A provincial agricultural service needs a six-rotor spraying drone for terraced plots and orchards that tractors cannot reach. It lends the aircraft to district depots, where one operator loads it into a van, fills it in the field and flies it all day in spray mist, dust and drizzle, at 0 to 40 °C.

The service buys by open tender and keeps each aircraft for years. Depots must therefore be able to change an arm, a propeller or the tank with hand tools. They already own battery packs and chargers, and the drone must use them.

The maker is a small machinery firm. It mills, turns, cuts and bends sheet, welds and prints, and has local suppliers for castings, mouldings, rubber, springs, finishing and circuit boards.

| Need | Target or limit |
|---|---|
| Volume | 80 a year |
| Payload | 7 kg of mix, at up to 1.2 kg/l |
| Take-off mass | under 25 kg (licence class) |
| Hover, tank full | 12 min, with a fifth of the charge left |
| Total thrust | 1.7 times take-off weight |
| One motor failed | level descent; heading may drift |
| Spray width from 1.5 m | at least 3 m |
| Span, propellers turning | at most 2.2 m |
| Packed, propellers off | 950 x 950 x 700 mm |
| Filling | opening at least 40 mm clear, ahead of the body, outside the propeller discs |
| Hard landing | three times weight, level ground |
| Batteries | two packs in series, 44.4 V, 22 Ah; each 91 x 196 x 66 mm, 2.6 kg, leads on top with QS8 plugs |
| Price | under €9,000 without batteries |

**Design reasoning**

**What 25 kg asks of each rotor**

I size everything for the 25 kg limit, 245 N.

- Thrust reserve: 1.7 x 245 / 6 = 70 N per rotor. I take 80 N.
- One motor failed: the opposite one is throttled back, and four carry 245 / 4 = 61 N each.
- Hard landing: 3 x 245 / 4 = 184 N per leg.
- Tank: 7 / 1.2 = 5.8 l of the densest mix, but 7 l of one as light as water. I make it 5.9 l, which is too small.

The mass budget is 14.8 kg with batteries and an empty tank, or 21.8 kg at take-off.

**Layout choices**

| Choice | Taken | Rejected, and why |
|---|---|---|
| Packing | arms fold down, hinge under the tube | Folding up puts the hinge above, and thrust then pulls on the latch |
| Tank | one round tank on the centre line | Two side tanks need a balance pipe, or the aircraft tilts as they empty |
| Nozzles | under the two side pods | Under the skids, 0.44 m apart, two 80° fans cover 2.96 m: too narrow |
| Frame | aluminium sheet and tube | Carbon is lighter, but dearer; the mass limit may yet force it in places |

Six rotors stand at 650 mm radius, so neighbours are also 650 mm apart. Stock 24 inch propellers (610 mm) leave 40 mm between tips and span 1,910 mm.

From the ground up come pump, tank, battery tray, packs and electronics box. The legs stand 224 mm apart fore and aft. That leaves 208 mm between 16 mm tubes, so the 196 mm packs slide out sideways.

**Where the arm folds**

The hinge is 432.5 mm above the ground, and the lamp on a pod's nose reaches 714 mm from the centre. A fold nearer than about 282 mm would put that lamp on the ground. One beyond 378 mm would exceed the packed width. At 320 mm the lamp clears the ground by 38 mm, and the folded aircraft measures 834 mm across opposite motor shafts.

Full thrust gives 80 N x 330 mm = 26 N m at the hinge. Because the pin lies 27.5 mm below the tube's axis, this presses the two heads together. The latch holds only the arm's own 3.2 N m, or 62 N at its 51.5 mm lever; a hard landing triples that.

A released arm must not drop on a hand. Disc springs squeeze two linings in the hinge: 2 x 0.35 x 1,180 N x 6 mm = 5 N m, against 3.2 N m. Below a friction of 0.23 the arm sinks; whether wet or worn linings stay above that is to be tested.

The arm tube is 28 x 1.2 mm. At the body's edge it sees 80 N x 465 mm = 37 N m, which is 57 MPa on a section modulus of 649 mm³. 6061-T6 yields at about 240 MPa.

**The motor**

A direct-drive outrunner avoids a gearbox. At 130 rpm/V it gives 0.073 N m per ampere: 1.6 N m continuously at 22 A, and 2.4 N m at 33 A for five seconds. Full thrust takes the 2.4 N m. Hover at 25 kg needs 41 N, and so 41/80 x 2.4 = 1.23 N m. A stator 15 mm high would give only 1.2 N m continuously. Mine is 20 mm high, from which I expect 1.2 x 20/15 = 1.6 N m.

Torque goes from magnets to steel ring, bell and four propeller screws, so the shaft carries none. Two sealed 6900 bearings sit in one bore, where a lip above the upper one takes the thrust.

**Keeping the compass quiet**

The antenna and compass stand on a mast, 109 mm above the hatch and away from the 200 A wiring. From 18 kg empty to 25 kg full, the rotors turn at roughly 51 to 60 Hz in hover, and their blades pass at twice that. The mast should ring between the two bands. I estimate 75 Hz on the flexible hatch, still to be tested.

**Spraying and filling**

The nozzles are 1,366 mm apart. From 1.5 m each fan is 2 x 1.5 x tan 40° = 2.52 m wide, so the pair covers 3.88 m. The bought diaphragm pump gives 2.5 l/min; two size 02 nozzles take about 1.6 l/min at 3 bar.

The filler is 196 mm ahead of the centre. Its 70 mm cap clears the body's front edge by 6 mm and lies outside every propeller disc.

**Pieces, materials and processes**

| Pieces | Material | Process, and what it asks |
|---|---|---|
| Deck, belly, hatch, small aluminium plates | 6061-T6 | laser; flat outlines |
| Hinge brake plates | stainless 304 | laser; flat outlines |
| Box walls, battery tray | 5052-H32 | laser and bend; this grade bends without cracking |
| Arm, leg, skid and cross tubes | 6061-T6 | sawn, and all but the skids drilled in jigs; square ends |
| Root blocks, clamps, fold heads, pods, tees | 6061-T6 | milled; inside corners rounded for the cutter, mostly 3.2 mm |
| Latch | 7075-T6 | milled |
| Motor base, bell | 6061-T6 | turned, then milled |
| Flux ring; shaft | S235; stainless 303 | turned; the shaft's bearing seat is ground |
| Tank | HDPE | rotationally moulded; taper, even wall |
| Fold liners | PA12 | printed |
| Lead seals | EPDM | laser-cut sheet |
| Landing pads | EVA foam | turned from rod |

The price aim settles two points: stock aluminium instead of carbon, and no dies or injection tools at 80 aircraft a year. The tank's simple mould is the exception.

Bought parts include propellers, stators, magnets, controllers, bearings, pump, nozzles, radios, lamps and fasteners.

**Leads and hoses**

The packs plug into 110 A sockets that take 300 A for 10 s; the peak is 200 A. Each arm has its own 40 A fuse, so a short in one arm does not stop the other rotors. There is no main fuse for the same reason. But a short ahead of the arm fuses could start a fire, so the link between the packs needs a fuse that carries the 200 A peak and blows only in a dead short.

Folding takes up 27.5 x π/2 = 43 mm of lead, which a loose twist inside the tubes gives. The hose hangs under the arm, with a slack loop at the hinge.

**Building and repairing it**

1. Build the two gear sides, and close them on the tank, tray and pump.
2. Equip the belly plate and screw it to the legs from below.
3. Lay in the arm stubs, then walls and deck.
4. Pin on the finished arms, set the hinge brakes, and hang the nozzles.
5. Fit hatch, propellers and packs.

To change the tank, a depot props up the body, takes out the packs, cuts the hose ties and removes one gear side: eight socket screws, four tray screws and one bolt. Four more screws and the outlet's hose nut free the tank. The box stays shut.

**Check against the brief**

| Target | Verdict |
|---|---|
| Payload 7 kg | missed: standing level, about 5.7 kg of a mix like water. Of the densest, 5.9 l x 1.2 = 7.1 kg up to the filler's seat, but the higher crown traps air from about 5.7 l, so the last of the 7 kg goes in only with the front raised. The tank must take 7 l standing level, with fill marks by density, from 7 l down to 5.8 l for the densest mix. Its shape has still to be worked out: a wider, flatter floor gives the room, but must still drain to the sump |
| Under 25 kg | missed as soon as the larger tank and the fuse between the packs are in, and to be weighed; built in aluminium, the pieces add up to about 17.5 kg with an empty tank. Leads and hoses come on top: 12 x 0.6 m of 12 AWG at 40 g/m is 0.29 kg, and I put the rest at 0.2 kg. That makes about 18.0 kg, or 25.0 kg at take-off, over my budget and with nothing left for tank and fuse. Weight must first come off elsewhere: carbon arm tubes of the same size would save about 0.34 of their 0.83 kg |
| Hover 12 min | to be tested; at an estimated 64 A, 0.8 x 22 Ah lasts 16.5 min at the budgeted mass; at 25 kg, 64 x (25/21.8)^1.5 = 79 A leaves 13.4 min |
| Thrust 1.7 | to be tested; 480 / 245 = 1.96 takes 43.6 V at the motors. At 44.4 V, 200 A through 14 mΩ of cells and leads leaves 41.6 V, so about 1.96 x (41.6/43.6)² = 1.78, and less on drained packs. If that falls below 1.7, the stators need a winding with more rpm/V |
| One motor failed | to be tested; 61 N needs 1.8 N m, above the continuous rating, so the pilot must land at once |
| Spray width 3 m | met by the fans' geometry: 3.88 m; the pattern in the rotors' wash is to be tested |
| Span 2.2 m | met: 1.91 m |
| Packed size | met: 834 mm across, 607 mm high |
| Filling | met: 45 mm clear |
| Hard landing | to be drop-tested; a leg reaches 109 MPa, but sockets and belly plate are unproven |
| Batteries | met: 198 mm between the tray's trimmed lips |
| Mist, dust and drizzle, 0 to 40 °C | to be tested, with sealed bearings in the motors |
| Depot repair | to be tried; a new arm's leads must be drawn through the stub |
| €9,000 | not costed; stock aluminium and the lack of dies serve it, but pieces and hours must be priced before the tender |
| 80 a year | no process here needs more, but the hours to mill 480 pods and 960 fold heads a year have still to be worked out |
| One operator loads it | to be tried; about 18.0 kg with the packs in, 12.8 kg without |
| Years of service | not shown; fatigue at the arm tubes' rivet holes and wear in the hinges have to be worked out |

Weak spots:

- Hover at 25 kg takes 1.23 N m of the motors' 1.6 N m continuous torque, and the 1.6 N m is only my estimate. Overheating could bring the aircraft down, so the stators must be proved in hover at 40 °C.
- Peak speed needs up to 43.6 V, so at 44.4 V there is none in reserve once cells and leads take their 2.8 V.
- The motors are open for cooling, so spray and dust reach their bearings. Shields would let both in, hence the rubber seals; how long these last is to be tested.
- A short ahead of the arm fuses meets no fuse: this need is missed. At an assumed 1 mΩ a cell and 2 mΩ of leads, it draws 50.4 V / 14 mΩ = 3.6 kA. A fuse that breaks this at 50 V has still to be chosen, and room found for it and its leads, since the terminals that it links stand only 24 mm apart.
- Propellers come off for transport, with four outer screws and a centre screw each. That is 30 screws a trip, with thread locker to renew; a quicker fixing must be designed.

The model that follows still has the 5.9 l tank, no fuse between the packs, and no mass to spare for a larger tank or a fuse. All three hold up its release.

design.py (build123d, millimetres) builds the pieces and their assembly, and ends with product, the parts list, where each made piece names the folder of its shop programs. Its other words: bodies: what moves as one, the first standing still; joins: how the copies of a body hold; joints: a tree, each at 0 in the pose drawn; stops: copies that meet at the end of a range; springs: their two ends; cables: drawn only; order: each copy with the way it comes from, and how far; show: about six seconds of the product at work; carries: the load of its use; yearly: how many are made in a year; spec: the ratings, loads, sizes and flows of such a product; drives: what moves each axis; tools: tool points with their payload; balances: it walks, flies, swims or balances. Part 1 of 4:

FILE: design.py
"""Six-rotor spraying drone with folding arms. It stands on its skids, front toward +y."""
from math import acos, atan2, cos, degrees, hypot, pi, radians, sin, sqrt, tan

from build123d import *


UP = (Align.CENTER, Align.CENTER, Align.MIN)
DOWN = (Align.CENTER, Align.CENTER, Align.MAX)
CUT = Mode.SUBTRACT
SIDES = (1, -1)

# Screws and fits. Every screw without a lock nut, but those of the hatch, goes in with medium thread locker
PITCH = {3: 0.5, 4: 0.7, 5: 0.8, 6: 1}
CLEAR = {3: 3.4, 4: 4.5, 5: 5.5}
BUTTON_HEAD = {3: (5.7, 1.65, 2), 4: (7.6, 2.2, 2.5), 5: (9.5, 2.75, 3)}  # ISO 7380: across, high, key
CAP_HEAD = {3: (5.5, 3, 2.5), 4: (7, 4, 3)}  # ISO 4762
LOCK_NUT = {3: (5.5, 2.4, 4), 4: (7, 3.2, 5), 5: (8, 4.7, 6.2)}  # ISO 10511: flats, hexagon, high
LEAD_IN, EDGE = 0.5, 0.3  # chamfers of bores and of small edges
SLIP, TUBE_PLAY = 0.1, 0.2  # play in pilots and in clamps before they close; round a tube in a bonded or bolted socket
SLIT = 1
INSIDE_R = 3.2  # milled inside corners
RIVET_D, RIVET_HOLE = 3.2, 3.3
PANEL_THREAD, PANEL_HOLE, PANEL_FLAT = 10, 10.2, 4  # M10 x 1 barrels of button, status lamp and nozzles; a nozzle's flat, from its axis
CLINCH_HOLE, CLINCH_SHANK, CLINCH_BODY = 4.2, 0.9, (6.3, 1.5)  # M3 self-clinching nuts
THIN_LEAD_D, POWER_LEAD_D, SIGNAL_LEAD_D, PHASE_LEAD_D, PACK_LEAD_D = 2, 4, 2.5, 3.5, 6  # aerials and sensors; 12 AWG; commands; 14 AWG; 8 AWG

# Layout
ARMS = 6
ARM_ANGLES = [360 / ARMS * k for k in range(ARMS)]
WALL_ANGLES = [a + 180 / ARMS for a in ARM_ANGLES]
ROTOR_R = 650
ARM_Z = 460
BLADE_ANGLES = [90, 147.5, 35, 91.5, 152.5, 28]

# Centre box. Walls, root blocks and battery sockets are bedded on the plates in non-setting sealant
PLATE_T = 2
BOX_H = 38
FLOOR_Z, DECK_Z = ARM_Z - BOX_H / 2, ARM_Z + BOX_H / 2
BELLY_Z, TOP_Z = FLOOR_Z - PLATE_T, DECK_Z + PLATE_T
BODY_APOTHEM = 155
LOBE_R, LOBE_TIP, LOBE_ROOT = 185, 19, 27
ROOT_L, ROOT_W = 24, 38
ROOT_HOLES = [(x, s * y) for x, y in ((167, 13), (180, 14)) for s in SIDES]
ROOT_THREAD, ROOT_PIN_X = 7, 174
CLAMP_X, CLAMP_L, CLAMP_W, CLAMP_BOLT_Y, CLAMP_GAP = 98, 10, 42, 17, 0.8
WALL_T, WALL_BEND, WALL_APOTHEM, WALL_L, WALL_FLANGE, WALL_MITRE = 1, 1, 154, 127, 13, 11
SEAL_W, SEAL_T = 9, 4  # foam tape on the root blocks, which the walls' ends squeeze by a third
POST_R, POST_D, POST_THREAD = 147, 7, 7
POST_L = BOX_H - 2 * WALL_T
STATUS_X = 14
HATCH_APOTHEM, HATCH_T, HATCH_SCREW_R = 83, 2, 76.5
HATCH_KEY, HATCH_KEY_HOLE, HATCH_KEY_L = (20, 76), 4, 8  # a stud under the hatch lets it down one way only
FRAME_T, FRAME_IN, FRAME_OUT, FRAME_SCREW_R, FRAME_EAR_W = 4, 71, 81, 89, 10
GASKET_T, GASKET_SQUEEZED, GASKET_INSET = 1.5, 1, 0.5  # the hatch laps the deck and seats on six spacers in the gasket
SPACER_D, SPACER_BORE = 6, 3.2
HATCH_Z = TOP_Z + GASKET_SQUEEZED
GROMMET_HOLE, GROMMET_BORE, GROMMET_LIP = 12, 8, 2
GPS_LEAD_Y, GPS_LEAD_D = 26, 3
BOX_VENTS = [(s * 12, -80) for s in SIDES]  # the barometer's static ports, which also drain the sealed box; in the lee above the batteries, kept free of sealant

# Antenna mast. On the aluminium hatch it rings at about 75 Hz, above the rotors' 51 to 60 turns a second in hover and under their blades' 101 to 119.
# Every joint from compass to deck goes together one way only
FOOT_R, FOOT_W, FOOT_T, MAST_BOSS_D, MAST_BOSS_H, MAST_SOCKET = 13, 7, 3, 12, 15, 12
FOOT_KEY_R = 11  # one of the four screws stands further in
MAST_D, MAST_WALL, MAST_L = 6, 1, 104
MAST_PIN, MAST_PIN_HOLE, MAST_PIN_L = 5, 3.1, 4  # a set screw enters the bonded mast so far from each end
MAST_SET_Z = MAST_BOSS_H - MAST_SOCKET + MAST_PIN
MAST_BORE = MAST_D + TUBE_PLAY
SEAT_D, SEAT_T, SEAT_BOSS_D, SEAT_BOSS_H, SEAT_SCREW_R = 32, 2, MAST_BOSS_D, 10, 11.5
GPS_D, GPS_H, GPS_CAP_D, GPS_OUTLET, GPS_THREAD = 48, 14, 28, -55, 5
MAST_Z = HATCH_Z + HATCH_T + MAST_BOSS_H - MAST_SOCKET

# Arm tubes
TUBE_D, TUBE_WALL = 28, 1.2
TUBE_BORE, POD_BORE = TUBE_D + TUBE_PLAY, TUBE_D + SLIP
TUBE_START = 88
CABLE_WAY, WAY_EDGE, TWIST_R = 23, 1, 7
ARM_LEADS = [(-45, POWER_LEAD_D), (-135, POWER_LEAD_D), (90, SIGNAL_LEAD_D)]  # angle round the tube's axis and size
TUBE_BUSH_T, SEAL_GRIP = 3, 0.6  # rubber plugs are so much larger than their holes

# Folding joint; x from the faces that meet, z from the tube's axis
FOLD_X, FOLD_ANGLE = 320, 90
SLEEVE_D, SOCKET_L, KNUCKLE_L, TUBE_SEAT = 32, 45, 49, 3
HEAD_W, HEAD_TOP, HEAD_LOW, HEAD_CHAMFER = 33, 18, -16.5, 4.5
SOCKET_HEAD, KNUCKLE_HEAD = 12, 22
HINGE_DROP, HINGE_D, LUG_R = 11, 6, 8
HINGE_Z = HEAD_LOW - HINGE_DROP
FORK_W, FORK_HEEL, TONGUE_W = 27, 5, 14
HEEL = (6, 10)  # its face, so far under the pin
# The hinge's brake. Two pairs of disc springs under the bolt's head push a sleeve through one cheek, so the fork is not bent.
# Their 1180 N squeeze the tongue's two linings between pinned steel plates: 2 x 0.35 x 1180 N x 6 mm = 5 N m against the arm's 3.2 N m,
# which holds it at any angle, folded too. The linings may wear by 0.17 before the lock nut is set again
BUSH_D, BUSH_L = 8, 15
LINING_T, BRAKE_T, BRAKE_PIN_D, BRAKE_PIN_L, BRAKE_PIN, BRAKE_EAR_R = 1, 1.5, 3, 6, (-8, 6), 4
BRAKE_Y = TONGUE_W / 2 + LINING_T
BRAKE_PIN_HOLE = BRAKE_PIN_D - 0.02
FORK_PLAY = 0.6  # room for the linings' glue and the stack's tolerances, which the sleeve takes up
FORK_GAP = (-BRAKE_Y - BRAKE_T, BRAKE_Y + BRAKE_T + FORK_PLAY)
THRUST_D, THRUST_L = 8, 5
DISC_D, DISC_BORE, DISC_T, DISC_CONE = 12.5, 6.2, 0.7, 0.1  # DIN 2093 A; its free cone is 0.3
DISC_Y = BRAKE_Y + BRAKE_T + THRUST_L
HINGE_HEAD_Y = DISC_Y + 2 * (2 * DISC_T + DISC_CONE)
HINGE_SHOULDER, HINGE_WASHER_T = 30, 1
LINER_L, LINER_D, LINER_WALL, LINER_MOUTH, LINER_SUNK, LINER_PLAY = 44, 18.6, 1, 3, 0.2, 0.3
LOOM_D, LOOM_R, LOOM_X = 10, 2.8, (-85, 65)  # the sleeve in which the leads cross the fold
PIN_D, PIN_Z, CATCH_X, PIVOT_X = 4, 24, -6, 16
PIN_HEAD, PIN_KNURL = (7, 2.4), (PIN_D + 0.06, 4)
PIN_HOLE, HOOK_PLAY = PIN_D - 0.02, 0.25
EAR_R, EAR_FOOT, EARS_W, EARS_GAP = 4.5, 6, 24, 15
RIB_W = 12
SOCKET_RIVET_X, KNUCKLE_RIVET_X = -25, 37
LATCH_W, LATCH_TOP, LATCH_NOSE, LATCH_TAIL, LATCH_HOOK_Z, LATCH_ANGLE = 14.6, 29.5, -19, 42, 20.5, 16
LATCH_LIP, LATCH_THROAT_X, LATCH_THROAT_R, LATCH_FOOT, LATCH_BELLY, LATCH_WAIST_X = 2, -2, 2.1, (3, 8), (19, 19.5), 25
SPRING_X, SPRING_D, SPRING_WIRE, SPRING_COILS, SPRING_FREE, SPRING_L = 30, 6, 0.6, 6, 14, 10
SPRING_SEAT_D, SPRING_Z = 6.5, HEAD_TOP - 1
INNER_TUBE_L = FOLD_X - TUBE_SEAT - TUBE_START

# Drive pod; x from the rotor's axis, z from the tube's axis
POD_R, POD_NOSE_R, POD_NOSE_X, POD_FLANK = 41, 30, 22, 115
POD_TOP, POD_LOW, POD_ROUND, POD_WALL, POD_ROOF = 18, -18, 6, 2, 3.5
POD_SHOULDER, POD_END, POD_SEAT = -56, -88, -50
POD_ROOM = (-47, 46)
POD_CORNER = 4.5
NECK_D = 34
POD_EAR_L, POD_EAR_W, POD_EAR_H, POD_EAR_ROUND, POD_SLIT_END = 9, 52, 12, 3, -58
PINCH_HOLES = [(POD_END + POD_EAR_L / 2, s * 21.5) for s in SIDES]
WINDOWS, WINDOW_W, WINDOW_Z, WINDOW_R = ((-79, -70), (-63, -53)), 13, 12, 2.2
POD_PIN_X = -66.5
PHASE_SLOT, PHASE_PITCH, LEAD_SEAL_T = (11, 24), 6, 3  # the motor's plug passes through the slot, then a rubber seal closes it
DRAIN_D, DRAINS = 3, [(-44, 0), (42, 0)]
LAMP_X, LAMP_THREAD, LAMP_SEAT_D = 50, 12, 20  # M12 x 1
COVER_HOLES = [(x, s * y) for x, y in ((-36, 23.5), (33, 23)) for s in SIDES]
COVER_T, COVER_THREAD, COVER_BOSS_D, FIN_H, FIN_T, FIN_PITCH, FINS, FIN_L = 1.5, 7.5, 8, 3.5, 1.5, 7.5, 5, 64
OUTER_TUBE_X = FOLD_X + TUBE_SEAT
OUTER_TUBE_L = ROTOR_R + POD_SEAT - OUTER_TUBE_X

# Motor, size 6220
# Each rotor is balanced in two planes to G2.5, with putty inside the bell and the flux ring's lower end
BELL_D, BELL_LOW, BELL_RIM, BELL_RIM_T, BELL_CONE_D, BELL_CONE_Z = 72, 3, 31, 2, 36, 36
PROP_SEAT_D, PROP_SEAT_Z = 32, 37
BELL_SPIGOT_D, BELL_WINDOW_R, BELL_SPOKE, BELL_WINDOWS = 65, (20, 31), 7, 6
STATOR_D, STATOR_BORE, STATOR_Z, STATOR_H, SLOTS, POLES = 62, 40, 7, 20, 24, 28
STATOR_TOP = STATOR_Z + STATOR_H
AIR_GAP, MAGNET_T, BOND = 0.5, 2.5, 0.06
FLUX_BORE = STATOR_D + 2 * (AIR_GAP + MAGNET_T)
BASE_T, BASE_SHOULDER_D, PILOT_D, PILOT_H, PILOT_DEPTH = 2, 43, 25, 1.5, 2
MOTOR_LIFT, MOTOR_RIB = 4, (12, 3)  # it stands on four tapered ribs, between which the air comes in to its vents and ducts
PILOT_Z = -MOTOR_LIFT - PILOT_H
BASE_PCD, BASE_THREAD, VENT_D, VENT_R, VENTS, DUCT_D, DUCT_R = 32, 8, 10, 28, 8, 5.5, 15.5
BEARING_BORE, BEARING_D, BEARING_W, INNER_RING_D, LIP_D = 10, 22, 6, 13.8, 19.5  # 6900
SHAFT_D, BEARING_SEAT = BEARING_BORE + 0.005, BEARING_D + 0.02  # k5; H7, the upper ring with retaining compound, the lower one sliding
SPACER_L, INNER_SPACER_D = 15, 13.5
BEARING_Z = (-1.5, -1.5 + BEARING_W + SPACER_L)
WAVE_D, WAVE_BORE, WAVE_T, WAVE_H = 21.6, 17.8, 0.3, 1.2  # a wave washer under the lower outer ring preloads both bearings with 30 N
OUTER_SPACER_Z = -MOTOR_LIFT - PILOT_DEPTH
OUTER_SPACER_L, OUTER_SPACER_BORE = BEARING_Z[0] - WAVE_H - OUTER_SPACER_Z, 18
LIP_Z = BEARING_Z[1] + BEARING_W
COLLAR_D, COLLAR_T, SHAFT_SHORT, SHAFT_THREAD, PRESS = 14, 2, 0.5, 10, 0.03
END_WASHER_D, END_WASHER_T, END_WASHER_LAND, COUNTERSINK_D = 16, 4, 0.8, 11.2
PROP_PCD, PROP_HUB_D, PROP_HUB_H, PROP_PLATE_D, PROP_PLATE_T = 23, 37, 9, 31, 2
PROP_PLATE_Z = PROP_SEAT_Z + PROP_HUB_H
SHAFT_TOP = PROP_PLATE_Z + PROP_PLATE_T - SHAFT_SHORT
SHAFT_LOW = BEARING_Z[0] + SHAFT_SHORT
# Blade: radius, leading edge, trailing edge, angle of the chord, thickness
BLADE = [(9, 14, -14, 0, 8), (22, 18, -18, 3, 8.4), (36, 18, -19, 10, 8), (52, 19, -22, 17, 7), (78, 22, -28, 19, 6), (108, 25, -30, 17, 5.4),
         (150, 26, -25, 13, 4.6), (200, 25, -17, 10, 3.7), (250, 22, -10, 8, 2.8), (280, 19, -6, 7, 2.2), (297, 15, -4, 6, 1.7), (305, 5, -3, 6, 1)]

# Landing gear
GEAR_D, GEAR_WALL = 16, 1.5
GEAR_BORE, GEAR_RING = GEAR_D + TUBE_PLAY, GEAR_D + SLIP
PAD_D, PAD_L, PAD_ROUND, PAD_Y, PAD_GRIP = 64, 136, 6, 210, 2  # firm closed-cell EVA, 120 kg/m3, pushed on with contact adhesive
SKID_X, SKID_Z, SKID_L = 222, PAD_D / 2, 560
LEG_Y, LEG_LEAN = 112, 20
LEAN_SIN, LEAN_COS = sin(radians(LEG_LEAN)), cos(radians(LEG_LEAN))
RAIL_UP, CROSS_Y = 104, -43
RAIL_X, RAIL_Z = SKID_X - RAIL_UP * LEAN_SIN, SKID_Z + RAIL_UP * LEAN_COS
TEE_W, TEE_SEAT, TEE_SHOULDER, TEE_L, TEE_SOCKET_D, TEE_PIN_Z = 21, 10, 11, 30, 20, 21
TEE_EAR, TEE_EAR_T, TEE_SCREW_X, TEE_ROOT = 17.5, 5, 13.8, 2.6
SADDLE_BOLT_X, SADDLE_EAR_W, SADDLE_EAR_T = 16, 12, 6
RAIL_L, CROSS_L = 2 * (LEG_Y - TEE_SEAT), 2 * (RAIL_X - TEE_SEAT)
LEG_TOP = (BELLY_Z - SKID_Z) / LEAN_COS
LEG_TOP_X = SKID_X - LEG_TOP * LEAN_SIN
LEG_FLANGE, LEG_FLANGE_W, LEG_FLANGE_T, LEG_WEDGE = (-12, 24), 42, 4, 12.5
LEG_HOLES = [(x, s * 16) for x in (-7, 19) for s in SIDES]  # screwed from below, so a side of the gear comes off with the box shut
LEG_BOSS_D, LEG_FLATS, LEG_BOSS_L, LEG_SEAT, LEG_BOLT = 24, 23, 40, 6, 28
LEG_L = LEG_TOP - LEG_SEAT - TEE_SEAT

# Battery tray and batteries
TRAY_Z, TRAY_W, TRAY_L = 318, 214, 262
TRAY_TAB, TRAY_SHOULDER, TRAY_ROUND, TRAY_WAIST = 20, 45, 6, 208
LIP_Y, LIP_L, LIP_H, LIP_BEND, LIP_RELIEF = 101, 110, 20, 2, 3  # two lips guide the packs in and stop them fore and aft
TRIM_W, TRIM_H, TRIM_L = 6, 14, 96  # rubber edge trim on the lips
TRAY_WINDOW, TRAY_WINDOW_PITCH, TRAY_SLOT, TRAY_SLOT_PITCH, TRAY_SLOT_Y = (34, 66), 44, (32, 16), 40, 80
BRACKET_T, BRACKET_RING, BRACKET_PAD, BRACKET_PAD_W, BRACKET_SCREW = 10, 14, 14, 37, 12.5
BRACKET_Z = TRAY_Z - BRACKET_T / 2
BRACKET_UP = (BRACKET_Z - SKID_Z) / LEAN_COS
BRACKET_X = SKID_X - BRACKET_UP * LEAN_SIN
BRACKET_HOLES = [(-BRACKET_RING - BRACKET_PAD / 2, s * BRACKET_SCREW) for s in SIDES]
TRAY_HOLES = [(sx * (BRACKET_X + x), sy * LEG_Y + y) for sx in SIDES for sy in SIDES for x, y in BRACKET_HOLES]
BATTERY_W, BATTERY_L, BATTERY_H, BATTERY_X, BATTERY_ROUND = 91, 196, 66, 46, 4
PACK_OUTLET, PACK_OUTLET_Y, PACK_LEAD_X = (22, 14, 9), -20, 5  # the leads leave from the top, and lie there as the pack slides out
CUSHION_T, CUSHION_L, CUSHION_W = 8, 176, 30
STRAP_Y, STRAP_W, STRAP_T, STRAP_SLOT = 55, 20, 1.2, 3
STRAP_X = BATTERY_X + BATTERY_W / 2
BATTERY_Z = TRAY_Z + PLATE_T + CUSHION_T

# Tank; heights from the floor
TANK_WALL, TANK_PARTING = 3, 262
TANK_R, TANK_SHOULDER, TANK_CROWN = 154, (152, 292), (126, 303)
TANK_TOP, TANK_FLAT_R, TANK_BILGE, TANK_CONE, TANK_EDGE = 311, 30, (152, 232), (116, 194), 4
TANK_BLENDS = {TANK_CONE: 80, TANK_BILGE: 20, (TANK_R, TANK_PARTING): 150, TANK_SHOULDER: 12, TANK_CROWN: 60}
SUMP_D, SUMP_Z, SUMP_TOP, OUTLET_D, OUTLET_BOSS_H = 32, 156, 167, 14, 8
FILLER_Y, FILLER_D, FILLER_H, MOUTH_D = 196, 60, 21, 50  # S60 x 6
SPOUT_W, SPOUT_TOP, SPOUT_CHIN, SPOUT_ROOT = 69, 281, 257, (90, 208)
CAP_D, CAP_H, CAP_T = 70, 20, 3
TANK_BOSSES = [(sx * 75, sy * 90) for sx in SIDES for sy in SIDES]
BOSS_D, BOSS_FOOT_D, RIVET_NUT_HOLE, RIVET_NUT_HEAD = 22, 30, 7, 1
BOSS_Z = TRAY_Z - RIVET_NUT_HEAD

# Spray gear: sump, strainer with drain cap, pump, flow meter, a tee under the belly, and a nozzle in the wash of each side rotor.
# The two 80 degree fans stand 1366 apart and across the line of flight; from 1.5 m they are 2.5 m wide and overlap by nearly half
PUMP_CLAMP_X, PUMP_CLAMP_T, PUMP_CLAMP_W, PUMP_CLAMP_H, PUMP_CLAMP_SCREW = 22, 10, 32, 22, 12
PUMP_PLATE_W, PUMP_PLATE_END_W, PUMP_PLATE_Y, PUMP_PLATE_WAIST = 88, 40, (-88, 70), (-58, 22)
PUMP_WINDOW, PUMP_WINDOW_PITCH = (30, 26), 72
PUMP_Z = RAIL_Z - PUMP_CLAMP_H / 2 - PLATE_T
PUMP_HOLES = [(x, s * 16) for x in (-36, 20) for s in SIDES]
PUMP_DROP, PUMP_PORT_X, PUMP_PORT_Y = 24, -60, 10
STRAINER_Y, METER_Y, INLINE_SCREW, INLINE_D, INLINE_PORT, STRAINER_DROP, METER_DROP = -78, 60, 10, 30, 27, 10, 14
HOSE_TEE_DROP, HOSE_TEE_PORT, HOSE_TEE_SCREW, HOSE_TEE_FOOT = 10, 20, (12, -12), 3
SPRAY_ARMS, NOZZLE_DROP, NOZZLE_PORT, NOZZLE_BARREL, NOZZLE_SPACER, NOZZLE_PLATE_W = (0, 3), 12, 20, 8, 10, 20
NOZZLE_X, NOZZLE_SCREW_Y = COVER_HOLES[2]
NOZZLE_Z = POD_LOW - COVER_T - NOZZLE_SPACER - PLATE_T
OUTLET_DROP, OUTLET_X = 7, 32
PIPE_D, PIPE_PITCH, PIPE_L = 9.73, 0.907, 6  # G1/8
OUTLET_Z = SUMP_Z - OUTLET_BOSS_H - OUTLET_DROP
HOSE_D = 8
TIE_Z, TIE_W, TIE_T = (365, 230), 2.5, 1  # cable ties on the front legs: the pump's leads on the left, the hose on the right
HOSE_TIE_X, HOSE_DROP, HOSE_BESIDE = (188, 374, 558), 26, 16  # the hose hangs under the arm, with a bight at the fold

# Avionics
BOARD_APOTHEM, BOARD_T, BOARD_LIFT, BOARD_HOLE = 58, 2, 5, 3.2
BOARD_Z = FLOOR_Z + BOARD_LIFT
BOARD_TOP = BOARD_Z + BOARD_T
BOARD_HOLES = [(sx * 43, sy * 25) for sx in SIDES for sy in SIDES]
XT60_R, XT60_PITCH, XT60_HOLE, XT60_L, XT60_W, XT60_H = 47, 7.2, 2.7, 15, 15.6, 8.2
XT60_END = XT60_R + XT60_L + 8
SUPPLY_X, SUPPLY_Y, SUPPLY_HOLE, SUPPLY_BEND = 8.5, -50, 5.2, 19  # behind the controller's tray, where the leads have room to rise
PUMP_SOCKET_Y, POWER_SOCKET = 47, (-32, 11)
DAMPER_D, DAMPER_H = 8, 12
CONTROLLER_TRAY, CONTROLLER_TRAY_T, CONTROLLER_NOTCH, CONTROLLER_ROUND = (96, 70), 1.5, (42, 36), 8
CONTROLLER = (54, 40, 12)
CONTROLLER_Z = BOARD_TOP + DAMPER_H + CONTROLLER_TRAY_T
RADIO_R, RECEIVER, TELEMETRY = 122, (28, 44, 12), (30, 52, 13)
RECEIVER_ANGLE, TELEMETRY_ANGLE = 210, 30
BUTTON_AT, PUMP_LEAD_AT, PUMP_SIGNAL_AT, AERIALS = (106, -61), (-36, 122), (-19, 128), [(s * 132, s * 36) for s in (-1, 1)]
INLET_X, INLET_Y, INLET_BODY, INLET_SCREW, INLET_PIN = 12, -117, (13, 28), 18, 7  # QS8 sockets
PLUG_H, PLUG_GRIP = 18, 0.04


def polar(r, angle):
    return r * cos(radians(angle)), r * sin(radians(angle))


def turned(point, angle):
    """A point or direction turned about z."""
    c, s = polar(1, angle)
    return (point[0] * c - point[1] * s, point[0] * s + point[1] * c, *point[2:])


def tangent(r, point, side):
    """Where a line from a point touches a circle about the origin; side 1: anticlockwise from the point."""
    return polar(r, degrees(atan2(point[1], point[0]) + side * acos(r / hypot(*point))))


def on_circle(d, count, start=0):
    return [polar(d / 2, start + 360 / count * k) for k in range(count)]


def six_times(points):
    return [turned(p, a) for a in ARM_ANGLES for p in points]


def at_walls(r):
    return [polar(r, a) for a in WALL_ANGLES]


def near(sketch, *points):
    """The corners of a sketch at those points."""
    return [sketch.vertices().sort_by_distance(point)[0] for point in points]


def revolved(*points):
    """A solid turned about z from (radius, height) points."""
    with BuildPart() as solid:
        with BuildSketch(Plane.XZ):
            Polygon(*points, align=None)
        revolve(axis=Axis.Z)
    return solid.part


def socket(d, depth, lead=LEAD_IN):
    """The room of a flat-bottomed bore with a lead-in, from z = 0 down."""
    return revolved((0, 0), (d / 2 + lead, 0), (d / 2, -lead), (d / 2, -depth), (0, -depth))


def drill_depth(d, thread):
    return thread + 3 * PITCH[d]


def tapped(d, thread):
    """The room of a blind tapped hole, from z = 0 down."""
    core, deep = (d - PITCH[d]) / 2, drill_depth(d, thread)
    return revolved((0, 0), (d / 2, 0), (d / 2, -thread), (core, -thread), (core, -deep), (0, -deep - core / tan(radians(70))))


def facing(origin, way):
    """A place whose z points that way."""
    return Plane(origin=origin, z_dir=way).location


def ring(outside, bore, length):
    with BuildPart() as part:
        Cylinder(outside / 2, length, align=UP)
        Cylinder(bore / 2, length, align=UP, mode=CUT)
    return part.part


def tube(d, wall, length, holes=()):
    """A tube along z; holes: (height, way, diameter), each through one wall."""
    with BuildPart() as part:
        add(ring(d, d - 2 * wall, length))
        for z, way, hole in holes:
            with Locations(facing((0, 0, z), way)):
                Cylinder(hole / 2, d, align=UP, mode=CUT)
    return part.part


# ---------------------------------------------------------------- centre box

def body_outline():
    root_x = (BODY_APOTHEM - LOBE_ROOT * sin(radians(30))) / cos(radians(30))
    with BuildSketch() as outline:
        Polygon(*six_times([(root_x, -LOBE_ROOT), (LOBE_R, -LOBE_TIP), (LOBE_R, LOBE_TIP), (root_x, LOBE_ROOT)]), align=None)
        fillet(outline.vertices(), 2)
        with Locations(*six_times(ROOT_HOLES + [(CLAMP_X, s * CLAMP_BOLT_Y) for s in SIDES]), *at_walls(POST_R)):
            Circle(CLEAR[3] / 2, mode=CUT)
    return outline.sketch


def hexagon(apothem, corner, rotation=0):
    with BuildSketch() as shape:
        RegularPolygon(apothem, 6, major_radius=False, rotation=rotation)
        fillet(shape.vertices(), corner)
    return shape.sketch


FRAME_HOLES = at_walls(FRAME_SCREW_R) + at_walls(HATCH_SCREW_R)


def make_top_plate():
    with BuildPart() as plate:
        with BuildSketch():
            add(body_outline())
            add(hexagon(FRAME_IN, 5), mode=CUT)
            with Locations(*FRAME_HOLES):
                Circle(CLEAR[3] / 2, mode=CUT)
            with Locations(HATCH_KEY):
                Circle(HATCH_KEY_HOLE / 2, mode=CUT)
        extrude(amount=PLATE_T)
    return plate.part


LEG_SCREWS = [(sx * (LEG_TOP_X + x), sy * LEG_Y + y) for sx in SIDES for sy in SIDES for x, y in LEG_HOLES]
INLETS = [(s * INLET_X, INLET_Y) for s in SIDES]
INLET_SCREWS = [(x, y + s * INLET_SCREW) for x, y in INLETS for s in SIDES]
HOSE_TEE_SCREWS = [(s * HOSE_TEE_SCREW[0], HOSE_TEE_SCREW[1]) for s in SIDES]
CLINCH_NUTS = LEG_SCREWS + HOSE_TEE_SCREWS
GROMMETS = [PUMP_SIGNAL_AT, *AERIALS]


def make_bottom_plate():
    with BuildPart() as plate:
        with BuildSketch():
            add(body_outline())
            with Locations(*BOARD_HOLES, *INLET_SCREWS):
                Circle(CLEAR[3] / 2, mode=CUT)
            with Locations(*CLINCH_NUTS):
                Circle(CLINCH_HOLE / 2, mode=CUT)
            with Locations(*INLETS):
                RectangleRounded(INLET_BODY[0] + 0.6, INLET_BODY[1] + 0.6, 2, mode=CUT)
            with Locations(BUTTON_AT):
                Circle(PANEL_HOLE / 2, mode=CUT)
            with Locations(PUMP_LEAD_AT, *GROMMETS):
                Circle(GROMMET_HOLE / 2, mode=CUT)
            with Locations(*BOX_VENTS):
                Circle(DRAIN_D / 2, mode=CUT)
        extrude(amount=PLATE_T)
    return plate.part


def wall(lamp):
    """A channel whose web's outside lies on x = 0, with mitred flanges toward -x."""
    outer = WALL_BEND + WALL_T
    with BuildPart() as part:
        with BuildSketch(Plane.XZ) as section:
            RectangleRounded(4 * WALL_FLANGE, BOX_H, outer, align=(Align.MAX, Align.CENTER))
            with Locations((-WALL_T, 0)):
                RectangleRounded(4 * WALL_FLANGE, POST_L, WALL_BEND, align=(Align.MAX, Align.CENTER), mode=CUT)
        extrude(amount=WALL_L / 2, both=True)
        with BuildSketch():
            half = [(0, WALL_L / 2), (WALL_MITRE - WALL_FLANGE, WALL_L / 2), (-WALL_FLANGE, WALL_L / 2 - WALL_MITRE)]
            Polygon(*half, *[(x, -y) for x, y in reversed(half)], align=None)
            with Locations((POST_R - WALL_APOTHEM, 0)):
                Circle(CLEAR[3] / 2, mode=CUT)
        extrude(amount=BOX_H, both=True, mode=Mode.INTERSECT)
        if lamp:
            with Locations(facing((0, -STATUS_X, 0), (1, 0, 0))):
                Cylinder(PANEL_HOLE / 2, 4 * WALL_T, mode=CUT)
    return part.part


def make_side_wall():
    return wall(lamp=False)


def make_front_wall():
    return wall(lamp=True)


def make_plate_post():
    with BuildPart() as post:
        Cylinder(POST_D / 2, POST_L, align=UP)
        chamfer(post.edges().filter_by(GeomType.CIRCLE), EDGE)
        with Locations(Pos(0, 0, POST_L), Rot(180, 0, 0)):
            add(tapped(3, POST_THREAD), mode=CUT)
    return post.part


FOOT_HOLES = [polar(FOOT_KEY_R, 45), *on_circle(2 * FOOT_R, 4, 45)[1:]]


def make_hatch():
    with BuildPart() as hatch:
        with BuildSketch():
            add(hexagon(HATCH_APOTHEM, 1.5))
            with Locations(*at_walls(HATCH_SCREW_R), *FOOT_HOLES):
                Circle(CLEAR[3] / 2, mode=CUT)
            with Locations((0, GPS_LEAD_Y)):
                Circle(GROMMET_HOLE / 2, mode=CUT)
            with Locations(HATCH_KEY):
                Circle(3 / 2, mode=CUT)
        extrude(amount=HATCH_T)
    return hatch.part


def make_hatch_frame():
    """The ring under the deck that carries the threads of the hatch's screws."""
    with BuildPart() as frame:
        with BuildSketch():
            add(hexagon(FRAME_OUT, 5))
            for angle in WALL_ANGLES[:ARMS // 2]:
                SlotCenterToCenter(2 * FRAME_SCREW_R, FRAME_EAR_W, rotation=angle)
            add(hexagon(FRAME_IN, 5), mode=CUT)
            with Locations(*FRAME_HOLES):
                Circle(3 / 2, mode=CUT)
            with Locations(HATCH_KEY):
                Circle(HATCH_KEY_HOLE / 2, mode=CUT)
        extrude(amount=FRAME_T)
    return frame.part


def make_hatch_gasket():
    with BuildPart() as gasket:
        with BuildSketch():
            add(hexagon(HATCH_APOTHEM - GASKET_INSET, 2))
            add(hexagon(FRAME_IN, 5), mode=CUT)
            with Locations(*at_walls(HATCH_SCREW_R)):
                Circle(SPACER_D / 2, mode=CUT)
            with Locations(HATCH_KEY):
                Circle(HATCH_KEY_HOLE / 2, mode=CUT)
        extrude(amount=GASKET_T)
    return gasket.part


def make_root_block():
    """Its origin is the body's centre, on the tube's axis."""
    with BuildPart() as block:
        with BuildSketch(Plane.YZ.offset(LOBE_R)):
            RectangleRounded(ROOT_W, BOX_H, 1)
        extrude(amount=-ROOT_L)
        with Locations(facing((LOBE_R, 0, 0), (1, 0, 0)), facing((LOBE_R - ROOT_L, 0, 0), (-1, 0, 0))):
            add(socket(TUBE_BORE, ROOT_L / 2), mode=CUT)
        with Locations(*[facing((x, y, s * BOX_H / 2), (0, 0, s)) for x, y in ROOT_HOLES for s in SIDES]):
            add(tapped(3, ROOT_THREAD), mode=CUT)
        with Locations(facing((ROOT_PIN_X, 0, 0), (0, 1, 0))):  # the screw that pins the tube
            Cylinder(3 / 2, ROOT_W, align=UP, mode=CUT)
    return block.part


def make_arm_clamp():
    """One half; the tube's axis is x."""
    with BuildPart() as clamp:
        with BuildSketch(Plane.YZ):
            with Locations((0, CLAMP_GAP / 2)):
                Rectangle(CLAMP_W, (BOX_H - CLAMP_GAP) / 2, align=(Align.CENTER, Align.MIN))
            Circle(TUBE_D / 2, mode=CUT)
        extrude(amount=CLAMP_L / 2, both=True)
        with Locations(*[(0, s * CLAMP_BOLT_Y) for s in SIDES]):
            Cylinder(CLEAR[3] / 2, BOX_H, mode=CUT)
    return clamp.part


# ---------------------------------------------------------------- antenna mast

def make_mast_base():
    with BuildPart() as base:
        with BuildSketch() as feet:
            for angle in (45, 135):
                SlotCenterToCenter(2 * FOOT_R, FOOT_W, rotation=angle)
            fillet(feet.vertices().sort_by_distance((0, 0, 0))[:4], FOOT_W / 2)
            with Locations(*FOOT_HOLES):
                Circle(3 / 2, mode=CUT)
        extrude(amount=FOOT_T)
        Cylinder(MAST_BOSS_D / 2, MAST_BOSS_H, align=UP)
        with Locations((0, 0, MAST_BOSS_H)):
            add(socket(MAST_BORE, MAST_SOCKET), mode=CUT)
        with Locations(facing((0, 0, MAST_SET_Z), (0, -1, 0))):
            Cylinder(3 / 2, MAST_BOSS_D, align=UP, mode=CUT)
    return base.part


MAST_HOLES = [(z, (0, -1, 0), MAST_PIN_HOLE) for z in (MAST_PIN, MAST_L - MAST_PIN)]
SEAT_HOLES = [polar(SEAT_SCREW_R, angle) for angle in (0, 90, 180)]


def make_mast():
    return tube(MAST_D, MAST_WALL, MAST_L, MAST_HOLES)


def make_antenna_seat():
    bore = MAST_BORE / 2
    with BuildPart() as seat:
        add(revolved((0, 0), (0, SEAT_T), (SEAT_D / 2, SEAT_T), (SEAT_D / 2, 0), (SEAT_BOSS_D / 2, 0), (SEAT_BOSS_D / 2, -SEAT_BOSS_H),
                     (bore + LEAD_IN, -SEAT_BOSS_H), (bore, LEAD_IN - SEAT_BOSS_H), (bore, 0)))
        with Locations(*SEAT_HOLES):
            Cylinder(CLEAR[3] / 2, SEAT_T, align=UP, mode=CUT)
        with Locations(facing((0, 0, -MAST_PIN), (0, -1, 0))):
            Cylinder(3 / 2, SEAT_BOSS_D, align=UP, mode=CUT)
    return seat.part


# ---------------------------------------------------------------- arms and folding joints

INNER_TUBE_HOLES = [(ROOT_PIN_X - TUBE_START, (0, 1, 0), CLEAR[3])] + [(FOLD_X + SOCKET_RIVET_X - TUBE_START, (0, s, 0), RIVET_HOLE) for s in SIDES]
OUTER_TUBE_HOLES = [(KNUCKLE_RIVET_X - TUBE_SEAT, (1, 0, 0), RIVET_HOLE), (OUTER_TUBE_L + POD_PIN_X - POD_SEAT, (-1, 0, 0), CLEAR[3])]


def make_inner_tube():
    return tube(TUBE_D, TUBE_WALL, INNER_TUBE_L, INNER_TUBE_HOLES)


def make_outer_tube():
    return tube(TUBE_D, TUBE_WALL, OUTER_TUBE_L, OUTER_TUBE_HOLES)


def make_tube_bush():
    """Plugs the tube's mouth round its three leads, so nothing that gets in at the fold reaches the box."""
    with BuildPart() as bush:
        with BuildSketch():
            Circle((TUBE_D + SEAL_GRIP) / 2 - TUBE_WALL)
            for angle, d in ARM_LEADS:
                with Locations(polar(TWIST_R, angle)):
                    Circle(d / 2, mode=CUT)
        extrude(amount=TUBE_BUSH_T)
    return bush.part


def head_section():
    y, c = HEAD_W / 2, HEAD_CHAMFER
    with BuildSketch() as section:
        Polygon((-y, HEAD_LOW), (y, HEAD_LOW), (y, HEAD_TOP - c), (y - c, HEAD_TOP), (c - y, HEAD_TOP), (-y, HEAD_TOP - c), align=None)
    return section.sketch


def ears(x, blend=0):
    """The two ears that carry a latch pin at x; blend: the radius at their front foot."""
    with BuildPart() as pair:
        with BuildSketch(Plane.XZ) as side:
            with Locations((x, HEAD_TOP)):
                Rectangle(2 * EAR_FOOT, PIN_Z + EAR_R - HEAD_TOP, align=(Align.CENTER, Align.MIN))
            fillet(side.vertices().group_by(Axis.Y)[-1], EAR_R)
            if blend:
                with Locations((x, HEAD_TOP)):
                    Rectangle(2 * EAR_FOOT, 1, align=(Align.MAX, Align.MAX))
                fillet(near(side, (x - EAR_FOOT, HEAD_TOP)), blend)
            with Locations((x, PIN_Z)):
                Circle(PIN_HOLE / 2, mode=CUT)
        extrude(amount=EARS_W / 2, both=True)
        with Locations((x, 0, PIN_Z)):
            Box(6 * EAR_R, EARS_GAP, 4 * EAR_R, mode=CUT)
    return pair.part


def make_fold_socket():
    dx, dz = tangent(LUG_R, (-SOCKET_HEAD, HINGE_DROP - FORK_HEEL), 1)
    with BuildPart() as part:
        with BuildSketch(Plane.XZ) as fork:
            with Locations((0, HINGE_Z)):
                Circle(LUG_R)
            Polygon((-SOCKET_HEAD, 0), (-SOCKET_HEAD, HEAD_LOW - FORK_HEEL), (dx, HINGE_Z + dz), (0, HINGE_Z), (0, 0), align=None)
            fillet(near(fork, (0, HINGE_Z + LUG_R)), INSIDE_R)
            with Locations((0, HINGE_Z)):
                Circle(HINGE_D / 2, mode=CUT)
                with Locations(BRAKE_PIN):
                    Circle(BRAKE_PIN_HOLE / 2, mode=CUT)
        extrude(amount=FORK_W / 2, both=True)
        with Locations((0, sum(FORK_GAP) / 2, HEAD_LOW)):
            Box(4 * LUG_R, FORK_GAP[1] - FORK_GAP[0], 4 * LUG_R, align=DOWN, mode=CUT)
        with Locations(facing((0, FORK_W / 2, HINGE_Z), (0, 1, 0))):
            add(socket(THRUST_D, FORK_W / 2, EDGE), mode=CUT)
        with BuildSketch(Plane.YZ):
            add(head_section())
        extrude(amount=-SOCKET_HEAD)
        with BuildSketch(Plane.YZ):
            Circle(SLEEVE_D / 2)
        extrude(amount=-SOCKET_L)
        add(ears(CATCH_X))
        with Locations(facing((-SOCKET_L, 0, 0), (-1, 0, 0))):
            add(socket(TUBE_BORE, SOCKET_L - TUBE_SEAT), mode=CUT)
        with Locations(facing((0, 0, 0), (1, 0, 0))):
            add(socket(CABLE_WAY, TUBE_SEAT, WAY_EDGE), mode=CUT)
        with Locations(facing((SOCKET_RIVET_X, 0, 0), (0, 1, 0))):
            Cylinder(RIVET_HOLE / 2, HEAD_W, mode=CUT)
    return part.part


def make_fold_knuckle():
    dx, dz = tangent(LUG_R, (KNUCKLE_HEAD, HINGE_DROP), -1)
    upper, lower = ((-HINGE_DROP, -z) for z in HEEL)
    heel = [(0, 0), tangent(LUG_R, upper, -1), upper, lower, tangent(LUG_R, lower, 1)]
    ry, rz = tangent(SLEEVE_D / 2, (RIB_W / 2, HEAD_TOP), -1)
    with BuildPart() as part:
        with BuildSketch(Plane.XZ) as tongue:  # with the heel that stops the folded arm
            with Locations((0, HINGE_Z)):
                Circle(LUG_R)
            Polygon((0, 0), (0, HINGE_Z), (dx, HINGE_Z + dz), (KNUCKLE_HEAD, HEAD_LOW), (KNUCKLE_HEAD, 0), align=None)
            Polygon(*[(x, HINGE_Z + z) for x, z in heel], align=None)
            fillet(near(tongue, (0, HINGE_Z + LUG_R)), INSIDE_R)
        extrude(amount=TONGUE_W / 2, both=True)
        with Locations(*[facing((0, s * TONGUE_W / 2, HINGE_Z), (0, s, 0)) for s in SIDES]):
            add(socket(BUSH_D, TONGUE_W / 2, EDGE), mode=CUT)
        with BuildSketch(Plane.YZ):
            add(head_section())
        extrude(amount=KNUCKLE_HEAD)
        with BuildSketch(Plane.YZ):  # the sleeve, with a ridge for spring and thumb stop
            Circle(SLEEVE_D / 2)
            Polygon((ry, rz), (RIB_W / 2, HEAD_TOP), (-RIB_W / 2, HEAD_TOP), (-ry, rz), align=None)
        extrude(amount=KNUCKLE_L)
        add(ears(PIVOT_X, INSIDE_R))
        with Locations(facing((KNUCKLE_L, 0, 0), (1, 0, 0))):
            add(socket(TUBE_BORE, KNUCKLE_L - TUBE_SEAT), mode=CUT)
        with Locations(facing((0, 0, 0), (-1, 0, 0))):
            add(socket(CABLE_WAY, TUBE_SEAT, WAY_EDGE), mode=CUT)
        with Locations((KNUCKLE_RIVET_X, 0, 0)):
            Cylinder(RIVET_HOLE / 2, SLEEVE_D, align=DOWN, mode=CUT)
        with Locations((SPRING_X, 0, SPRING_Z)):
            Cylinder(SPRING_SEAT_D / 2, SPRING_L, align=UP, mode=CUT)
    return part.part


def make_brake_plate():
    """The hinge's axis is z; a dowel in the fork's cheek keeps it from turning."""
    with BuildPart() as plate:
        with BuildSketch():
            Circle(LUG_R)
            SlotCenterPoint((BRAKE_PIN[0] / 2, BRAKE_PIN[1] / 2), BRAKE_PIN, 2 * BRAKE_EAR_R)
            Circle(HINGE_D / 2 + SLIP, mode=CUT)
            with Locations(BRAKE_PIN):
                Circle(BRAKE_PIN_D / 2 + SLIP, mode=CUT)
        extrude(amount=BRAKE_T)
    return plate.part


def make_fold_liner():
    """Keeps the leads off the rivets' tails and the joint's edges; its lip lies in the cable way's chamfer, under the joint's face at z = 0."""
    r, bore, collar, lip = LINER_D / 2, LINER_D / 2 - LINER_WALL, (CABLE_WAY - LINER_PLAY) / 2, CABLE_WAY / 2 + WAY_EDGE - LINER_SUNK
    with BuildPart() as liner:
        with BuildSketch(Plane.XZ) as section:
            Polygon((bore, -LINER_SUNK), (lip, -LINER_SUNK), (collar, collar - lip - LINER_SUNK), (collar, -TUBE_SEAT - 1), (r, -2 * TUBE_SEAT), (r, -LINER_L), (bore, -LINER_L), align=None)
            fillet(near(section, (bore, -LINER_SUNK)), LINER_MOUTH)
            fillet(near(section, (bore, -LINER_L)), 0.8 * LINER_WALL)
        revolve(axis=Axis.Z)
    return liner.part


LATCH_BORE = PIN_D + 0.05
LATCH_STOP_Z = PIN_Z + (HEAD_TOP - PIN_Z + (LATCH_TAIL - PIVOT_X) * sin(radians(LATCH_ANGLE))) / cos(radians(LATCH_ANGLE))


def make_latch():
    """A hook with a ramp in front, a foot that it rests on, and a thumb tail."""
    hook, throat = CATCH_X - PIN_D / 2 - HOOK_PLAY, PIN_Z + PIN_D / 2 + 0.3
    with BuildPart() as latch:
        with BuildSketch(Plane.XZ) as side:
            Polygon((LATCH_NOSE, LATCH_TOP), (LATCH_NOSE, LATCH_TOP - LATCH_LIP), (hook - 1, LATCH_HOOK_Z), (hook, LATCH_HOOK_Z), (hook, throat), (LATCH_THROAT_X, throat),
                    *[(x, HEAD_TOP) for x in LATCH_FOOT], LATCH_BELLY, (LATCH_WAIST_X, PIN_Z), (LATCH_TAIL, LATCH_STOP_Z), (LATCH_TAIL, LATCH_TOP), align=None)
            fillet(near(side, (hook, throat), (LATCH_THROAT_X, throat)), LATCH_THROAT_R)
            fillet(side.vertices().group_by(Axis.Y)[-1], 1.5)
            with Locations((PIVOT_X, PIN_Z)):
                Circle(LATCH_BORE / 2, mode=CUT)
        extrude(amount=LATCH_W / 2, both=True)
        with Locations((SPRING_X, 0, SPRING_Z)):
            Cylinder(SPRING_SEAT_D / 2, SPRING_L, align=UP, mode=CUT)
    return latch.part


def make_latch_spring():
    return ring(SPRING_D, SPRING_D - 2 * SPRING_WIRE, SPRING_L)


# ---------------------------------------------------------------- drive pod

def flank_y(x, inset=0):
    """Half the pod's width on its straight flank."""
    c, s = polar(1, POD_FLANK)
    return (POD_R - inset - x * c) / s


def pod_outline(rear, inset=0):
    """The teardrop from x = rear to the nose."""
    big, small = POD_R - inset, POD_NOSE_R - inset
    a, b, c = polar(big, POD_FLANK), polar(big, 60), (POD_NOSE_X + small / 2, polar(small, 60)[1])
    with BuildSketch() as outline:
        with BuildLine():
            for s in SIDES:
                Line((rear, s * flank_y(rear, inset)), (a[0], s * a[1]))
                ThreePointArc((a[0], s * a[1]), (0, s * big), (b[0], s * b[1]))
                Line((b[0], s * b[1]), (c[0], s * c[1]))
            ThreePointArc(c, (POD_NOSE_X + small, 0), (c[0], -c[1]))
            Line((rear, flank_y(rear, inset)), (rear, -flank_y(rear, inset)))
        make_face()
    return outline.sketch


def pod_room():
    with BuildSketch() as room:
        add(pod_outline(POD_ROOM[0], POD_WALL))
        with Locations((POD_ROOM[1], 0)):
            Rectangle(POD_R, 2 * POD_R, align=(Align.MIN, Align.CENTER), mode=CUT)
        with Locations(*COVER_HOLES):
            Circle(COVER_BOSS_D / 2, mode=CUT)
        offset(amount=-POD_CORNER)
        offset(amount=POD_CORNER)
    return room.sketch


POD_RUN_OUT = POD_SHOULDER - 6
MOTOR_HOLES = on_circle(BASE_PCD, 4, 45)


def make_pod():
    with BuildPart() as ear_ring:  # the clamp's ears
        with BuildSketch(Plane.YZ.offset(POD_END)) as section:
            Circle(NECK_D / 2)
            Rectangle(POD_EAR_W, POD_EAR_H)
            fillet([v for v in section.vertices() if abs(v.X) < NECK_D / 2 and abs(v.Y) > 1], INSIDE_R)
        extrude(amount=POD_EAR_L)
        fillet(ear_ring.edges().filter_by(Axis.Z), POD_EAR_ROUND)
    with BuildPart() as pod:
        with BuildSketch(Plane.XY.offset(POD_LOW)):
            add(pod_outline(POD_RUN_OUT))
        extrude(amount=POD_TOP - POD_LOW)
        fillet(pod.edges().group_by(Axis.Z)[-1].sort_by(Axis.X)[1:], POD_ROUND)
        split(bisect_by=Plane.YZ.offset(POD_SHOULDER), keep=Keep.TOP)
        with BuildSketch(Plane.YZ.offset(POD_END)):
            Circle(NECK_D / 2)
        extrude(amount=POD_SHOULDER - POD_END)
        add(ear_ring.part)
        with BuildSketch(Plane.XY.offset(POD_LOW)):
            add(pod_room())
        extrude(amount=POD_TOP - POD_ROOF - POD_LOW, mode=CUT)
        with Locations(facing((POD_END, 0, 0), (-1, 0, 0))):
            add(socket(POD_BORE, POD_SEAT - POD_END), mode=CUT)
            Cylinder(CABLE_WAY / 2, POD_ROOM[0] - POD_END + POD_CORNER, align=DOWN, mode=CUT)
        with BuildSketch(Plane.XY.offset(WINDOW_Z)):
            for x0, x1 in WINDOWS:
                with Locations(((x0 + x1) / 2, 0)):
                    RectangleRounded(x1 - x0, WINDOW_W, WINDOW_R)
        extrude(amount=POD_TOP, mode=CUT)
        with Locations((POD_END, 0, 0)):
            Box(POD_SLIT_END - POD_END, POD_EAR_W, SLIT, align=(Align.MIN, Align.CENTER, Align.CENTER), mode=CUT)
        with Locations(*PINCH_HOLES):
            Cylinder(3 / 2, POD_EAR_H, align=UP, mode=CUT)
            Cylinder(CLEAR[3] / 2, POD_EAR_H, align=DOWN, mode=CUT)
        with Locations((POD_PIN_X, 0, 0)):
            Cylinder(3 / 2, POD_TOP, align=UP, mode=CUT)
        with Locations((0, 0, POD_TOP)):  # the motor's seat
            add(socket(PILOT_D, PILOT_DEPTH, EDGE), mode=CUT)
            with Locations(*MOTOR_HOLES):
                Cylinder(CLEAR[4] / 2, POD_ROOF, align=DOWN, mode=CUT)
        with BuildSketch(Plane.XY.offset(POD_TOP)):
            with Locations((VENT_R, 0)):
                RectangleRounded(*PHASE_SLOT, INSIDE_R)
        extrude(amount=-POD_ROOF, mode=CUT)
        with Locations(*[facing((x, y, POD_LOW), (0, 0, -1)) for x, y in COVER_HOLES]):
            add(tapped(3, COVER_THREAD), mode=CUT)
        with Locations(facing((LAMP_X, 0, 0), (1, 0, 0))):
            Cylinder(LAMP_SEAT_D / 2, POD_WALL * 2, align=UP, mode=CUT)
            Cylinder(LAMP_THREAD / 2, 2 * (LAMP_X - POD_ROOM[1]), align=DOWN, mode=CUT)
    return pod.part


PHASE_YS = [n * PHASE_PITCH for n in (-1, 0, 1)]


def make_lead_seal():
    """Goes on the phase leads before their plug does, and closes the slot in the pod's roof."""
    with BuildPart() as seal:
        with BuildSketch():
            RectangleRounded(*[size + SEAL_GRIP for size in PHASE_SLOT], INSIDE_R + SEAL_GRIP / 2)
            with Locations(*[(0, y) for y in PHASE_YS]):
                Circle(PHASE_LEAD_D / 2, mode=CUT)
        extrude(amount=LEAD_SEAL_T)
    return seal.part


FIN_YS = [(k - (FINS - 1) / 2) * FIN_PITCH for k in range(FINS)]

def make_pod_cover():
    """The speed controller's heat sink; its fins hang in the propeller's wash."""
    with BuildPart() as cover:
        with BuildSketch():
            add(pod_outline(POD_SHOULDER))
            with Locations(*COVER_HOLES):
                Circle(CLEAR[3] / 2, mode=CUT)
            with Locations(*DRAINS):
                Circle(DRAIN_D / 2, mode=CUT)
        extrude(amount=-COVER_T)
        with BuildSketch(Plane.XY.offset(-COVER_T)):
            with Locations(*[(0, y) for y in FIN_YS]):
                SlotOverall(FIN_L, FIN_T)
        extrude(amount=-FIN_H)
    return cover.part


# ---------------------------------------------------------------- motor

VENT_HOLES = on_circle(2 * VENT_R, VENTS, 180 / VENTS)[1:-1]  # the leads' slot takes the place of two
DUCT_HOLES = [polar(DUCT_R, 90 * k + 15 * s) for k in range(4) for s in SIDES]
TOWER_D, SPIGOT_D = STATOR_BORE - BOND, PILOT_D - SLIP


def motor_foot():
    root, tip = (width / 2 for width in MOTOR_RIB)
    with BuildSketch() as foot:
        Circle(SPIGOT_D / 2)
        with PolarLocations(0, len(MOTOR_HOLES), 45):
            Polygon((0, -root), (BELL_D / 2, -tip), (BELL_D / 2, tip), (0, root), align=None)
        fillet([v for v in foot.vertices() if hypot(v.X, v.Y) < PILOT_D and min(abs(v.X), abs(v.Y)) > 1], INSIDE_R)
        Circle(BELL_D / 2, mode=Mode.INTERSECT)
    return foot.sketch


def make_motor_base():
    tower, spigot = TOWER_D / 2, SPIGOT_D / 2
    with BuildPart() as base:
        add(revolved((0, PILOT_Z), (spigot - EDGE, PILOT_Z), (spigot, PILOT_Z + EDGE), (spigot, 0), (BELL_D / 2, 0), (BELL_D / 2, BASE_T),
                     (BASE_SHOULDER_D / 2, BASE_T), (BASE_SHOULDER_D / 2, STATOR_Z), (tower, STATOR_Z), (tower, STATOR_TOP - LEAD_IN), (tower - LEAD_IN, STATOR_TOP),
                     (0, STATOR_TOP)))
        extrude(motor_foot(), amount=MOTOR_LIFT, dir=(0, 0, -1))
        with Locations(facing((0, 0, PILOT_Z), (0, 0, -1))):
            add(socket(BEARING_SEAT, LIP_Z - PILOT_Z, EDGE), mode=CUT)
        Cylinder(LIP_D / 2, STATOR_TOP, align=UP, mode=CUT)
        with BuildSketch():
            with Locations(*VENT_HOLES):
                Circle(VENT_D / 2)
            with Locations((VENT_R, 0)):
                RectangleRounded(*PHASE_SLOT, INSIDE_R)
        extrude(amount=BASE_T, mode=CUT)
        with Locations(*DUCT_HOLES):
            Cylinder(DUCT_D / 2, 2 * STATOR_TOP, mode=CUT)
        with Locations(*[facing((x, y, -MOTOR_LIFT), (0, 0, -1)) for x, y in MOTOR_HOLES]):
            add(tapped(4, BASE_THREAD), mode=CUT)
    return base.part


def bell_windows():
    with BuildSketch() as windows:
        Circle(BELL_WINDOW_R[1])
        Circle(BELL_WINDOW_R[0], mode=CUT)
        for k in range(BELL_WINDOWS // 2):
            Rectangle(BELL_D, BELL_SPOKE, rotation=360 / BELL_WINDOWS * k, mode=CUT)
        fillet(windows.vertices(), INSIDE_R)
    return windows.sketch


PROP_HOLES = on_circle(PROP_PCD, 4, 45)
BELL_BORE, BELL_FIT_D = BEARING_BORE - PRESS, FLUX_BORE - BOND
COLLAR_Z, COLLAR_ROOM = PROP_SEAT_Z - COLLAR_T - SHAFT_SHORT, COLLAR_D + 0.4


def make_bell():
    bore, fit = BELL_BORE / 2, BELL_FIT_D / 2
    with BuildPart() as bell:
        add(revolved((bore, LIP_Z), (INNER_SPACER_D / 2, LIP_Z), (INNER_SPACER_D / 2, BELL_RIM), (BELL_SPIGOT_D / 2, BELL_RIM), (BELL_SPIGOT_D / 2, STATOR_TOP),
                     (fit - LEAD_IN, STATOR_TOP), (fit, STATOR_TOP + LEAD_IN), (fit, BELL_RIM), (BELL_D / 2, BELL_RIM), (BELL_D / 2, BELL_RIM + BELL_RIM_T),
                     (BELL_CONE_D / 2, BELL_CONE_Z), (PROP_SEAT_D / 2, PROP_SEAT_Z), (COLLAR_ROOM / 2, PROP_SEAT_Z), (COLLAR_ROOM / 2, COLLAR_Z),
                     (bore + LEAD_IN, COLLAR_Z), (bore, COLLAR_Z - LEAD_IN)))
        with BuildSketch(Plane.XY.offset(BELL_RIM)):
            add(bell_windows())
            with Locations(*PROP_HOLES):
                Circle(3 / 2)
        extrude(amount=PROP_SEAT_Z - BELL_RIM, mode=CUT)
    return bell.part


def make_flux_ring():
    with BuildPart() as part:
        add(ring(BELL_D, FLUX_BORE, BELL_RIM - BELL_LOW))
        chamfer(part.edges().filter_by(GeomType.CIRCLE).group_by(SortBy.RADIUS)[0], EDGE)
    return part.part


PROP_PILOT_D = BEARING_BORE - SLIP


def make_motor_shaft():
    r, pilot, top = SHAFT_D / 2, PROP_PILOT_D / 2, COLLAR_Z + COLLAR_T
    with BuildPart() as shaft:
        add(revolved((0, SHAFT_LOW), (r - LEAD_IN, SHAFT_LOW), (r, SHAFT_LOW + LEAD_IN), (r, COLLAR_Z), (COLLAR_D / 2, COLLAR_Z), (COLLAR_D / 2, top),
                     (pilot, top), (pilot, SHAFT_TOP - LEAD_IN), (pilot - LEAD_IN, SHAFT_TOP), (0, SHAFT_TOP)))
        with Locations(Pos(0, 0, SHAFT_TOP), facing((0, 0, SHAFT_LOW), (0, 0, -1))):
            add(tapped(5, SHAFT_THREAD), mode=CUT)
    return shaft.part


INNER_SPACER_BORE, OUTER_SPACER_D = BEARING_BORE + 2 * SLIP, BEARING_D - 2 * SLIP


def make_inner_spacer():
    """Goes on the shaft from below, before the lower bearing."""
    with BuildPart() as spacer:
        add(ring(INNER_SPACER_D, INNER_SPACER_BORE, SPACER_L))
        chamfer(spacer.edges().filter_by(GeomType.CIRCLE).group_by(SortBy.RADIUS)[0], EDGE)
    return spacer.part


def make_outer_spacer():
    """The wave washer's seat; it stands on the pod."""
    return ring(OUTER_SPACER_D, OUTER_SPACER_BORE, OUTER_SPACER_L)


def make_wave_washer():
    """At its working height, with three waves."""
    wave = (WAVE_H - WAVE_T) / 2
    rims = [Edge.make_spline([(*polar(d / 2, a), wave + wave * cos(radians(3 * a))) for a in range(0, 360, 10)], periodic=True) for d in (WAVE_BORE, WAVE_D)]
    with BuildPart() as washer:
        extrude(Face.make_surface_from_curves(*rims), amount=WAVE_T, dir=(0, 0, 1))
    return washer.part


def make_end_washer():
    """Closes both ends of the shaft: on the lower bearing's inner ring, and on the propeller plate."""
    hole, r, land = CLEAR[5] / 2, END_WASHER_D / 2, INNER_SPACER_D / 2
    return revolved((hole, 0), (land, 0), (r, END_WASHER_LAND), (r, END_WASHER_T - LEAD_IN), (r - LEAD_IN, END_WASHER_T),
                    (COUNTERSINK_D / 2, END_WASHER_T), (hole, END_WASHER_T - COUNTERSINK_D / 2 + hole))
